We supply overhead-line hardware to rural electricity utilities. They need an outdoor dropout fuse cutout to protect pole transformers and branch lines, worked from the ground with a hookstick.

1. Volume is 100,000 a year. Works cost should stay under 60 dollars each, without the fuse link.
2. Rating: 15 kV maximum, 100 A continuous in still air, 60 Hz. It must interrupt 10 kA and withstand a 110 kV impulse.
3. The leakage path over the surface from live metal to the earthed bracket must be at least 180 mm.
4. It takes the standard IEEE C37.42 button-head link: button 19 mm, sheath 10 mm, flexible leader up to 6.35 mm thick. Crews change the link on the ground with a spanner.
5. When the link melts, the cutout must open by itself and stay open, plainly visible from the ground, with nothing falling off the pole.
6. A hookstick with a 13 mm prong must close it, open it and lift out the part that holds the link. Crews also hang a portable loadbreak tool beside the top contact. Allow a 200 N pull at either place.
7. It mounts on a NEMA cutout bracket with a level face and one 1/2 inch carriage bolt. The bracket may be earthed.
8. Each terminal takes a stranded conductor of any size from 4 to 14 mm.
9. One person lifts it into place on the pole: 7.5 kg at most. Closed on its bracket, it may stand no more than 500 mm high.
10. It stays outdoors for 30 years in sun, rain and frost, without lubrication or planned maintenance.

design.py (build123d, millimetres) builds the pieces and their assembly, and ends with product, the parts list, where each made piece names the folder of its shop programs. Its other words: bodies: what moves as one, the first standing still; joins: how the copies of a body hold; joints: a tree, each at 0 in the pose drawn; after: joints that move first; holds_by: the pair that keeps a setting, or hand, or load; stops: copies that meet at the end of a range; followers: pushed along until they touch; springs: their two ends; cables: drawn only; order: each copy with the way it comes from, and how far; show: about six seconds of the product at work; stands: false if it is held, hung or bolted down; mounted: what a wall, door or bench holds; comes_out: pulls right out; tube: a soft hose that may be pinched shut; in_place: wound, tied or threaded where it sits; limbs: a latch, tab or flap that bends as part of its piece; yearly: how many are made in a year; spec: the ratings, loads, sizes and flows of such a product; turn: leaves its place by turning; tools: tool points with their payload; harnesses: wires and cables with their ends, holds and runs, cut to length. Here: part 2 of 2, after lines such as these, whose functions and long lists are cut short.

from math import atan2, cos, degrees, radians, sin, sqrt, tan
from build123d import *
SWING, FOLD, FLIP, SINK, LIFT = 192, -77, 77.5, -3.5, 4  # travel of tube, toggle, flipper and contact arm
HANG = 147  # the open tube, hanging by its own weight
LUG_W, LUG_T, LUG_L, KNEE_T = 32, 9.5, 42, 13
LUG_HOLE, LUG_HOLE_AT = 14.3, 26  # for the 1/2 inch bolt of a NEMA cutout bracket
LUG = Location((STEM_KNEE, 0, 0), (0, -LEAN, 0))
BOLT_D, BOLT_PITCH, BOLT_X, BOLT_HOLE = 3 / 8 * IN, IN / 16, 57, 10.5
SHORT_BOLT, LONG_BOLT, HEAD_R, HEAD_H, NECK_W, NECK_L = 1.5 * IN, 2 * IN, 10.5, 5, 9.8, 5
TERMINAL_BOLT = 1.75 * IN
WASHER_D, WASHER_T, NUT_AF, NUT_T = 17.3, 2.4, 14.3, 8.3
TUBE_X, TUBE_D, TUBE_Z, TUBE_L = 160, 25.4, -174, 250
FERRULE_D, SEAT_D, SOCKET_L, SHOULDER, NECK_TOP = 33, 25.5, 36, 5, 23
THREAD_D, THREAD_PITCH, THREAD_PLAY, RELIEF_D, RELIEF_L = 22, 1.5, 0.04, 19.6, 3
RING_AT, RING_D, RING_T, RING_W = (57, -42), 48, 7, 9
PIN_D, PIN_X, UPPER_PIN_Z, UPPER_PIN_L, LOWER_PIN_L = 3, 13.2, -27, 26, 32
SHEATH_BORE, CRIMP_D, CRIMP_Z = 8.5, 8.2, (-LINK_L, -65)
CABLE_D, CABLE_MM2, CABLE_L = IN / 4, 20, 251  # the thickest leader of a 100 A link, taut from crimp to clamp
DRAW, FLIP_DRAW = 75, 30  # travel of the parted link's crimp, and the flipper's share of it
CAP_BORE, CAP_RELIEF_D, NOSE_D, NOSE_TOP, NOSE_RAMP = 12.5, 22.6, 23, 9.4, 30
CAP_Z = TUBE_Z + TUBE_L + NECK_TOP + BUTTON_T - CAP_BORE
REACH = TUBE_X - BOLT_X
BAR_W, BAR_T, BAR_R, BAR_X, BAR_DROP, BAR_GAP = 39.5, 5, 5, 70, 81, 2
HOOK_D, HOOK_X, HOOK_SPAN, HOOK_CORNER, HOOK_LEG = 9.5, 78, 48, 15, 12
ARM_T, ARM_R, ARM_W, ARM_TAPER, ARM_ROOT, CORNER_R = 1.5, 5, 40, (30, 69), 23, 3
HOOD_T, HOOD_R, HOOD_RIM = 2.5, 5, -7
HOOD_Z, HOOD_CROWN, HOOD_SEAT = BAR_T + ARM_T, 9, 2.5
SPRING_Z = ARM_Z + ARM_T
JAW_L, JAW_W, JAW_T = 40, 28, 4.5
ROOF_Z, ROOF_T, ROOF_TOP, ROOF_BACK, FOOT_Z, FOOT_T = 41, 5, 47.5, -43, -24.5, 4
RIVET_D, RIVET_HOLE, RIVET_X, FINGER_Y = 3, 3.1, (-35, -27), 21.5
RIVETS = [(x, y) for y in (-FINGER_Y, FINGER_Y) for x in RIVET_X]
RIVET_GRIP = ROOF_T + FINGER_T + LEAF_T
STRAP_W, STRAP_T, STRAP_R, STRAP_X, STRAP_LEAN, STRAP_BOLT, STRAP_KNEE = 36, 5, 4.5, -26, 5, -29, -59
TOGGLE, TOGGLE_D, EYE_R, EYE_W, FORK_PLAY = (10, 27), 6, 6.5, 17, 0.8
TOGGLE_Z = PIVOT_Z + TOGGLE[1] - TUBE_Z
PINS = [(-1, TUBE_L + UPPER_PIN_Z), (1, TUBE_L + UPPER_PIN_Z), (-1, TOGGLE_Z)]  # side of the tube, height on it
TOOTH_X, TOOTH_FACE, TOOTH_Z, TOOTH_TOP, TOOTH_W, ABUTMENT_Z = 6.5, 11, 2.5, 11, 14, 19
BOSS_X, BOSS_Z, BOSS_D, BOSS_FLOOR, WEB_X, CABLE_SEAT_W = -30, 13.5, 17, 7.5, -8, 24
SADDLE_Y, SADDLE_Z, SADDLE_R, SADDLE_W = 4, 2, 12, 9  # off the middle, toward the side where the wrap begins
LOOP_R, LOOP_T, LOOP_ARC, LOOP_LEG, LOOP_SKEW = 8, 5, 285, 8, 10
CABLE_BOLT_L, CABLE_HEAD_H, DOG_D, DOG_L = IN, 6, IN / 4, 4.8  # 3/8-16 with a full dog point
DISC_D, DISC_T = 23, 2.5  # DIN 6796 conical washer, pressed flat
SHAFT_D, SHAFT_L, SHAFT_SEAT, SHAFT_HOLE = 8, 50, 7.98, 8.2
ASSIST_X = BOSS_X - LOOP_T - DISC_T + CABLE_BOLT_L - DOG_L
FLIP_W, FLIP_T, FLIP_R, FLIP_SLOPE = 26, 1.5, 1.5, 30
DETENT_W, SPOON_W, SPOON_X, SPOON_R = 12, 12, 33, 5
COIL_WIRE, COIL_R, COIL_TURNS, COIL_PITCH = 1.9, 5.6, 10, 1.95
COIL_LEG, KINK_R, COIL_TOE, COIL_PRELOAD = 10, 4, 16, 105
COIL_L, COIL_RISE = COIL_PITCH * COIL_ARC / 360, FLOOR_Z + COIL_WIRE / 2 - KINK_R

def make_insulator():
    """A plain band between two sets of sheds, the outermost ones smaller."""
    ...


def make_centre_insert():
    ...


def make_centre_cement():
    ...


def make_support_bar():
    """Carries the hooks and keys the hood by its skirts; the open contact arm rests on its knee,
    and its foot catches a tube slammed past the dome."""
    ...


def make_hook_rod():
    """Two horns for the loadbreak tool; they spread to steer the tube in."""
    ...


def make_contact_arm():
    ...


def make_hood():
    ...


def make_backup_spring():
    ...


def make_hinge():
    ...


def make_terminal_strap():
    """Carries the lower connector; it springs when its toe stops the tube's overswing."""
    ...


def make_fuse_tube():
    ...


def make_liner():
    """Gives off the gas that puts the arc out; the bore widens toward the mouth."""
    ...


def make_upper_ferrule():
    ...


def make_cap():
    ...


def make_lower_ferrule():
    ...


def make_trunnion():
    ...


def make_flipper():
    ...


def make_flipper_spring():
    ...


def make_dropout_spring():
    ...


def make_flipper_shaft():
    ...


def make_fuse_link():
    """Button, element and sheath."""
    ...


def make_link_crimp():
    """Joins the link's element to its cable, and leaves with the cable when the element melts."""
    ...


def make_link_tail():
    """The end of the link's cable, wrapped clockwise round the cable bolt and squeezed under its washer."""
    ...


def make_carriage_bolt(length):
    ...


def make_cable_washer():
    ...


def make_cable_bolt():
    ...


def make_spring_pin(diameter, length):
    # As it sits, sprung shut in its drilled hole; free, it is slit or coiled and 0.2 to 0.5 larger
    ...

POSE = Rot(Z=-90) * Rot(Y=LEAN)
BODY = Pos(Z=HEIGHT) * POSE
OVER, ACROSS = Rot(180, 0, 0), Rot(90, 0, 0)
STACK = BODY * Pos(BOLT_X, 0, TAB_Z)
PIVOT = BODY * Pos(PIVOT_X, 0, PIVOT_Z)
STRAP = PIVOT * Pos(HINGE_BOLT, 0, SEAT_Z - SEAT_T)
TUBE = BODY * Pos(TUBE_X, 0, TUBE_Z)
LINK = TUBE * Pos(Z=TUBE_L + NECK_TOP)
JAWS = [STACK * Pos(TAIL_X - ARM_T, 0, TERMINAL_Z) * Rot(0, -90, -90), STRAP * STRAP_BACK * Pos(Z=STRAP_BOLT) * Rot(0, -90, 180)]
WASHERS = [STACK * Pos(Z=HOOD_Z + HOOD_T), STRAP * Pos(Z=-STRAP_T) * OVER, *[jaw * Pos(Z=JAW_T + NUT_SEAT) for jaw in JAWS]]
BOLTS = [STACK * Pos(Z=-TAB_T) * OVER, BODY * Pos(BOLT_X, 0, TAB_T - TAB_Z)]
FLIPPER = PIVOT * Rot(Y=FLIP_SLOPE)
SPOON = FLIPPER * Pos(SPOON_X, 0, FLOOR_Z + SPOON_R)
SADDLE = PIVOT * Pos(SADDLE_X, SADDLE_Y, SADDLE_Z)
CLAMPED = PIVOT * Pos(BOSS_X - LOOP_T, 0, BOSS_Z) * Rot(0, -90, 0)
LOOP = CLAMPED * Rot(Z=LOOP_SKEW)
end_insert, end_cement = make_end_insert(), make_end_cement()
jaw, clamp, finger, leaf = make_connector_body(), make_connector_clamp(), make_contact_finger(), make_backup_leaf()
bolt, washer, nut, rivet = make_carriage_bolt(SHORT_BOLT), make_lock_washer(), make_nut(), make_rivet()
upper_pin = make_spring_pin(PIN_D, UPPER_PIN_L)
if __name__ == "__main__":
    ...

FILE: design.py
    assembly = Compound(children=[
        BODY * make_insulator(),  # Insulator-1
        BODY * make_centre_insert(),  # Centre insert-1
        BODY * make_centre_cement(),  # Centre cement-1
        *[place * end_insert for place in (BODY, BODY * OVER)],  # End insert
        *[place * end_cement for place in (BODY, BODY * OVER)],  # End cement
        STACK * make_support_bar(),  # Support bar-1
        STACK * Pos(HOOK_X, 0, -BAR_DROP - HOOK_D / 2) * make_hook_rod(),  # Hook rod-1
        STACK * make_contact_arm(),  # Contact arm-1
        STACK * Pos(REACH, 0, SPRING_Z) * make_backup_spring(),  # Backup spring-1
        STACK * make_hood(),  # Hood-1
        *[place * jaw for place in JAWS],  # Connector body
        *[place * Pos(Z=JAW_T) * clamp for place in JAWS],  # Connector clamp
        *[place * bolt for place in BOLTS],  # Carriage bolt
        JAWS[0] * Pos(Z=-ARM_T - HOOD_T) * OVER * make_carriage_bolt(TERMINAL_BOLT),  # Terminal bolt-1
        JAWS[1] * Pos(Z=-STRAP_T) * OVER * make_carriage_bolt(LONG_BOLT),  # Long carriage bolt-1
        *[place * washer for place in WASHERS],  # Lock washer
        *[place * Pos(Z=WASHER_T) * nut for place in WASHERS],  # Nut
        PIVOT * make_hinge(),  # Hinge-1
        STRAP * make_terminal_strap(),  # Terminal strap-1
        *[PIVOT * Pos(Y=y) * finger for y in (-FINGER_Y, FINGER_Y)],  # Contact finger
        *[PIVOT * Pos(Y=y) * leaf for y in (-FINGER_Y, FINGER_Y)],  # Backup leaf
        *[PIVOT * Pos(x, y, ROOF_Z + ROOF_T) * rivet for x, y in RIVETS],  # Rivet
        TUBE * make_fuse_tube(),  # Fuse tube-1
        TUBE * make_liner(),  # Liner-1
        TUBE * Pos(Z=TUBE_L) * make_upper_ferrule(),  # Upper ferrule-1
        *[TUBE * Pos(side * PIN_X, 0, z) * ACROSS * upper_pin for side, z in PINS[:2]],  # Upper pin
        LINK * make_fuse_link(),  # Fuse link-1
        LINK * make_link_crimp(),  # Link crimp-1
        BODY * Pos(TUBE_X, 0, CAP_Z) * make_cap(),  # Cap-1
        PIVOT * make_lower_ferrule(),  # Lower ferrule-1
        TUBE * Pos(-PIN_X, 0, TOGGLE_Z) * ACROSS * make_spring_pin(PIN_D, LOWER_PIN_L),  # Lower pin-1
        PIVOT * Pos(TOGGLE[0], 0, TOGGLE[1]) * ACROSS * make_spring_pin(TOGGLE_D, LOWER_PIN_L),  # Toggle pin-1
        PIVOT * make_trunnion(),  # Trunnion-1
        PIVOT * ACROSS * Pos(Z=-SHAFT_L / 2) * make_flipper_shaft(),  # Flipper shaft-1
        FLIPPER * make_flipper(),  # Flipper-1
        PIVOT * ACROSS * make_flipper_spring(),  # Flipper spring-1
        PIVOT * Pos(ASSIST_X, 0, BOSS_Z) * Rot(Y=90) * make_dropout_spring(),  # Dropout spring-1
        LOOP * make_link_tail(),  # Link tail-1
        CLAMPED * make_cable_washer(),  # Cable washer-1
        CLAMPED * Pos(Z=DISC_T) * make_cable_bolt(),  # Cable bolt-1
    ])


def made(name, material, finish, **more):
    return {name: {"folder": name.lower().replace(" ", "_"), "material": material, "finish": finish, **more}}


def bought(name, sold_as, material, finish, **more):
    return {name: {"bought": sold_as, "material": material, "finish": finish, **more}}


def thread(male, start, end, d=BOLT_D, pitch=BOLT_PITCH):
    return {"threads": [{"male": male, "d": d, "pitch": pitch, "from": [0, 0, start], "to": [0, 0, end]}]}


def copies(name, count):
    return [f"{name}-{k + 1}" for k in range(count)]


def point(place, x=0, z=0, y=0):
    return list((place * Pos(x, y, z)).position)


def put(what, way=None, travel=80):
    step = {"put": what if isinstance(what, list) else [what]}
    return {**step, "from": way, "travel": travel} if way else step


FRONT, BACK, UP, DOWN = (point(POSE, *way) for way in ((1, 0), (-1, 0), (0, 1), (0, -1)))
STRAP_IN, STRAP_OUT = (point(POSE * Rot(Y=-STRAP_LEAN), way) for way in (1, -1))
SIDE = [1, 0, 0]
LINK_UNIT = "button-head expulsion fuse link, type K, 100 A 15 kV"
PLUGS = {"Centre cement-1": "Centre insert-1", "End cement-1": "End insert-1", "End cement-2": "End insert-2"}
STEEL, MILD, STAINLESS = "structural steel S355", "mild steel S235", "stainless steel 304"
BRASS = "brass CC754S"
RED_BRASS = "phosphor bronze"
CONTACT = "beryllium copper"  # the high-conductivity grade C17510, mill-hardened

product = {
    "name": "Dropout fuse cutout, 15 kV 100 A",
    "yearly": 100000,
    "pieces": {
        **made("Insulator", "porcelain", "#d3ccbf glaze"),
        **made("Centre insert", STEEL, "zinc steel"),
        **made("End insert", STEEL, "zinc steel"),
        **made("Centre cement", "cement", "grey paint"),
        **made("End cement", "cement", "grey paint"),
        **made("Support bar", MILD, "zinc steel"),
        **made("Hook rod", STEEL, "zinc steel"),
        **made("Contact arm", CONTACT, "#dcc29c copper"),  # silvered at the dome and the tail
        **made("Backup spring", STAINLESS, "stainless steel"),
        **made("Hood", MILD, "zinc steel"),
        **made("Connector body", RED_BRASS, "tin"),
        **made("Connector clamp", RED_BRASS, "tin"),
        **made("Hinge", BRASS, "brass"),
        **made("Terminal strap", "copper CuCr1Zr", "tin"),  # cold-rolled and aged
        **made("Contact finger", CONTACT, "silver"),
        **made("Backup leaf", "stainless spring steel 301", "stainless steel", flexible=True),
        **made("Fuse tube", "insulation winding", "#bdb4a6 paint"),  # glass-epoxy
        **made("Liner", "insulation winding", "white plastic"),  # acrylic fibre in melamine-filled resin
        **made("Upper ferrule", BRASS, "brass", **thread(True, SHOULDER + RELIEF_L, NECK_TOP, THREAD_D, THREAD_PITCH)),
        **made("Lower ferrule", BRASS, "brass"),
        **made("Cap", "brass C360", "silver", **thread(False, 0, CAP_BORE - RELIEF_L, THREAD_D, THREAD_PITCH)),
        **made("Trunnion", "bronze CuSn12", "silver"),
        **made("Flipper", "stainless steel 304", "stainless steel"),
        **made("Flipper spring", "stainless spring steel 301", "stainless steel"),
        **made("Dropout spring", STAINLESS, "stainless steel"),
        **bought("Carriage bolt", "carriage bolt 3/8-16 x 1 1/2, galvanised", MILD, "zinc steel",
                 **thread(True, -NECK_L, -SHORT_BOLT)),
        **bought("Terminal bolt", "carriage bolt 3/8-16 x 1 3/4, galvanised", MILD, "zinc steel",
                 **thread(True, -NECK_L, -TERMINAL_BOLT)),
        **bought("Long carriage bolt", "carriage bolt 3/8-16 x 2, galvanised", MILD, "zinc steel",
                 **thread(True, -NECK_L, -LONG_BOLT)),
        **bought("Lock washer", "split spring lock washer 3/8, galvanised", "spring steel", "zinc steel"),
        **bought("Nut", "hexagon nut 3/8-16, galvanised", MILD, "zinc steel", **thread(False, 0, NUT_T)),
        **bought("Rivet", f"RIVET {RIVET_D}x{RIVET_GRIP:g}", "copper", "copper"),
        **bought("Upper pin", f"spring pin ISO 8752 {PIN_D} x {UPPER_PIN_L}", STAINLESS, "stainless steel"),
        **bought("Lower pin", f"spring pin ISO 8752 {PIN_D} x {LOWER_PIN_L}", STAINLESS, "stainless steel"),
        **bought("Toggle pin", f"coiled spring pin ISO 8748 {TOGGLE_D} x {LOWER_PIN_L}", STAINLESS, "stainless steel"),
        **bought("Flipper shaft", f"ISO2338 {SHAFT_D}x{SHAFT_L}", STAINLESS, "stainless steel"),
        **bought("Cable washer", "conical spring washer DIN 6796 10", STAINLESS, "stainless steel"),
        **bought("Cable bolt", "hexagon bolt 3/8-16 x 1, full dog point", STAINLESS, "stainless steel",
                 **thread(True, 0, DOG_L - CABLE_BOLT_L)),
        # Link, crimp, cable and tail are one bought unit, drawn in four parts
        **bought("Fuse link", LINK_UNIT, "copper", "tin", grams=25),
        **bought("Link crimp", LINK_UNIT, "copper", "tin", grams=20),
        **bought("Link tail", f"stranded tinned copper leader {CABLE_MM2} mm2, sold with the link", "copper", "tin"),
    },
    "bodies": {
        "frame": ["Insulator-1"],
        "trunnion": ["Trunnion-1", "Flipper shaft-1", "Flipper spring-1", "Toggle pin-1", "Dropout spring-1",
                     "Link tail-1", "Cable washer-1", "Cable bolt-1"],
        "tube": ["Fuse tube-1", "Liner-1", "Upper ferrule-1", *copies("Upper pin", 2), "Fuse link-1", "Cap-1",
                 "Lower ferrule-1", "Lower pin-1"],
        "flipper": ["Flipper-1"],
        "crimp": ["Link crimp-1"],
    },
    "joins": [
        # Poured sulfur cement keys into the inserts' notches and the cavities' flutes
        *[[plug, other, "glue"] for plug, insert in PLUGS.items() for other in ("Insulator-1", insert)],
        ["Hook rod-1", "Support bar-1", "weld"],  # MIG, before galvanising
        ["Liner-1", "Fuse tube-1", "glue"],  # the tube is wound over its liner, and they cure as one
        *[[copy, "Fuse tube-1", "glue"] for copy in ("Upper ferrule-1", "Lower ferrule-1")],  # epoxy, set in a jig
        *[[pin, "Upper ferrule-1", "press"] for pin in copies("Upper pin", 2)],
        ["Lower pin-1", "Lower ferrule-1", "press"],
        *[[pin, "Trunnion-1", "press"] for pin in ("Toggle pin-1", "Flipper shaft-1")],
    ],
    "joints": [
        # Swung with the hookstick, and meant to fall: only when closed does the cap latch in the sprung dome.
        # Where the tube hangs, its stubs lift out of their slots
        {"name": "swing", "type": "hinge", "on": "frame", "moves": "trunnion", "at": point(PIVOT), "axis": SIDE,
         "range": [0, SWING], "holds_by": "hand"},
        # The element holds the crimp until heat parts it; the arc's gas and the flipper then drive crimp and cable down the bore
        {"name": "draw", "type": "slide", "on": "tube", "moves": "crimp", "at": point(LINK, 0, CRIMP_Z[0]), "axis": DOWN,
         "range": [0, DRAW], "holds_by": ["Fuse link-1", "Link crimp-1"], "comes_out": True},
        # The link's taut cable holds the flipper up against its spring until the crimp gives way
        {"name": "flip", "type": "hinge", "on": "trunnion", "moves": "flipper", "at": point(PIVOT), "axis": SIDE,
         "range": [0, FLIP], "after": {"draw": FLIP_DRAW}, "holds_by": "load"},
        # The flipper's detent locks the toggle. Freed, it folds at once under its spring and the contact's load,
        # while the trunnion turns forward; only its whole range needs the open swing
        {"name": "fold", "type": "hinge", "on": "trunnion", "moves": "tube", "at": point(PIVOT, *TOGGLE), "axis": SIDE,
         "range": [FOLD, 0], "after": {"draw": DRAW, "flip": FLIP, "swing": 100}, "holds_by": "load"},
    ],
    "limbs": [{"name": "contact", "of": "Contact arm-1", "box": [[ARM_ROOT, -25, -35], [150, 25, 10]],
               "at": point(STACK, ARM_ROOT, BAR_T + ARM_T / 2), "axis": [-1, 0, 0], "range": [SINK, LIFT]}],
    "followers": [{"joint": "contact", "between": ["contact", "Cap-1"], "toward": -1}],
    "stops": [
        {"joint": "swing", "at": 0, "between": ["Cap-1", "contact"]},
        {"joint": "swing", "at": SWING, "between": ["Lower ferrule-1", "Terminal strap-1"]},
        {"joint": "contact", "at": SINK, "between": ["contact", "Support bar-1"]},
        {"joint": "flip", "at": 0, "between": ["Flipper-1", "Lower ferrule-1"]},
        {"joint": "flip", "at": FLIP, "between": ["Flipper-1", "Trunnion-1"]},
        {"joint": "fold", "at": FOLD, "between": ["Fuse tube-1", "Trunnion-1"]},
        {"joint": "fold", "at": 0, "between": ["Lower ferrule-1", "Trunnion-1"]},
    ],
    "springs": [
        {"copy": "Backup spring-1", "from": ["contact", point(STACK, REACH, SPRING_Z)],
         "to": ["frame", point(STACK, REACH, HOOD_SEAT)]},
        {"copy": "Flipper spring-1", "from": ["trunnion", point(PIVOT, -COIL_R, COIL_LEG, COIL_L / 2)],
         "to": ["flipper", point(FLIPPER, COIL_R + KINK_R + COIL_TOE, COIL_RISE + KINK_R, -COIL_L / 2)]},
        {"copy": "Dropout spring-1", "from": ["trunnion", point(PIVOT, ASSIST_X, BOSS_Z)],
         "to": ["tube", point(PIVOT, TOOTH_X, BOSS_Z)]},
    ],
    # The link's leader is the only wire: castings, contacts and bolted laps close the rest of the path between the connectors
    "harnesses": [{
        "name": "Link leader", "after": "Cap-1",
        "ends": {"link": {"on": "Link crimp-1", "by": "lead", "at": point(LINK, 0, CRIMP_Z[0]), "out": DOWN},
                 # It goes down the bore straight, and is then wrapped, clamped and trimmed
                 "clamp": {"on": "Trunnion-1", "drawn": "Link tail-1", "by": "screw", "after": "Link tail-1", "fitted_in_place": True,
                           "at": point(LOOP, -LOOP_LEG, -LOOP_T / 2, LOOP_R), "out": list(-Plane(LOOP).x_dir)}},
        "runs": [["link", CABLE_L,
                  *[point(SPOON * Rot(Y=angle - FLIP_SLOPE), SPOON_R + FLIP_T + CABLE_D / 2) for angle in (0, 45, 90)],
                  *[point(SADDLE * Rot(Y=angle), SADDLE_R + CABLE_D / 2) for angle in (90, 135)], "clamp"]],
        "cables": [{"kind": f"{CABLE_MM2} mm2 flex, bare tinned copper, grey", "d": CABLE_D, "from": "link", "to": "clamp",
                    "cores": [["LOAD", "1", "1", "grey", 100]]}],
    }],
    "order": [
        put("Insulator-1"),
        put("Centre insert-1", BACK), put("End insert-1", UP), put("End insert-2", DOWN),
        *[{"put": [plug], "in_place": "poured"} for plug in PLUGS],
        {"group": "hooks", "steps": [put("Support bar-1"), put("Hook rod-1", DOWN)]},
        *[put(copy, UP) for copy in ("@hooks", "Contact arm-1", "Backup spring-1", "Hood-1")],
        put("Terminal bolt-1", FRONT), put("Carriage bolt-1", DOWN), put("Lock washer-1", UP), put("Nut-1", UP),
        *[put(copy, BACK) for copy in ("Connector body-1", "Connector clamp-1", "Lock washer-3", "Nut-3")],
        {"group": "hinge", "steps": [put("Hinge-1"), put(copies("Contact finger", 2), DOWN),
                                     put(copies("Backup leaf", 2), DOWN), put(copies("Rivet", 4), UP)]},
        {"group": "terminal", "steps": [
            put("Terminal strap-1"), put("Long carriage bolt-1", STRAP_IN),
            *[put(copy, STRAP_OUT) for copy in ("Connector body-2", "Connector clamp-2", "Lock washer-4", "Nut-4")]]},
        put("Carriage bolt-2", UP),
        *[put(copy, DOWN, 35) for copy in ("@hinge", "@terminal", "Lock washer-2", "Nut-2")],
        {"group": "fuse holder", "steps": [
            put("Liner-1"), {"put": ["Fuse tube-1"], "in_place": "wound"},
            put("Upper ferrule-1", UP), put("Lower ferrule-1", DOWN), put([*copies("Upper pin", 2), "Lower pin-1"], SIDE),
            put("Trunnion-1", BACK), put("Toggle pin-1", SIDE),
            put("Flipper spring-1", DOWN), put("Flipper-1", DOWN), put("Flipper shaft-1", SIDE),
            # The line worker fits the link, not the maker
            put(["Fuse link-1", "Link crimp-1"], UP, 140), put("Cap-1", UP),
            *[put(copy, BACK) for copy in ("Dropout spring-1", "Link tail-1", "Cable washer-1", "Cable bolt-1")]]},
        # The holder is hung in open and swung shut
        {"put": ["@fuse holder"], "turn": {"at": point(PIVOT), "axis": SIDE, "angle": HANG},
         "path": [point(POSE, 0, 41), point(POSE, 120, 0)]},
    ],
    "show": [
        {"move": {"draw": FLIP_DRAW, "flip": FLIP}, "seconds": 0.8},  # the link melts, and the flipper whips its cable out
        {"move": {"swing": 35, "fold": -37, "draw": 55}, "seconds": 0.8},  # the toggle folds and the cap sinks out of its dome
        {"move": {"swing": 190, "fold": -45}, "seconds": 1.6},  # the tube drops and hangs
        {"move": {"swing": HANG, "fold": 0, "draw": FLIP_DRAW}, "seconds": 0.6},  # re-fused, which is done on the ground
        {"move": {"draw": 0, "flip": 0}, "seconds": 0.6},
        {"move": {"swing": 0}, "seconds": 1.6},  # closed with the hookstick
    ],
    "stands": False,
    "mounted": ["Centre insert-1"],
    "spec": {
        "volts": 15000, "amps": 100, "hz": 60, "ka": 10, "bil_kv": 110, "watts_lost": 12, "cooling": "AN", "grams": 6300,
        "mates": [["Centre insert-1", "NEMA cutout bracket, 1/2 inch bolt", point(BODY * LUG, -LUG_HOLE_AT, -LUG_T / 2), [0, 0, 1]],
                  *[[jaw, "stranded conductor 4 to 14 mm"] for jaw in copies("Connector body", 2)],
                  ["Upper ferrule-1", "IEEE C37.42 button-head fuse link"]],
        # The hookstick's pull on the ring, and the loadbreak tool's on the hooks
        "loads": [{"on": "Upper ferrule-1", "newtons": 200, "way": [0, 0, -1], "at": point(TUBE, RING_AT[0], TUBE_L + RING_AT[1])},
                  {"on": "Hook rod-1", "newtons": 200, "way": [0, 0, -1]}],
        # The load is broken before the tube is swung open and lifted out with the hookstick
        "swap": {"pull": UP, "grip": "Trunnion-1", "release": "swing", "live": True, "tools": True},
    },
}
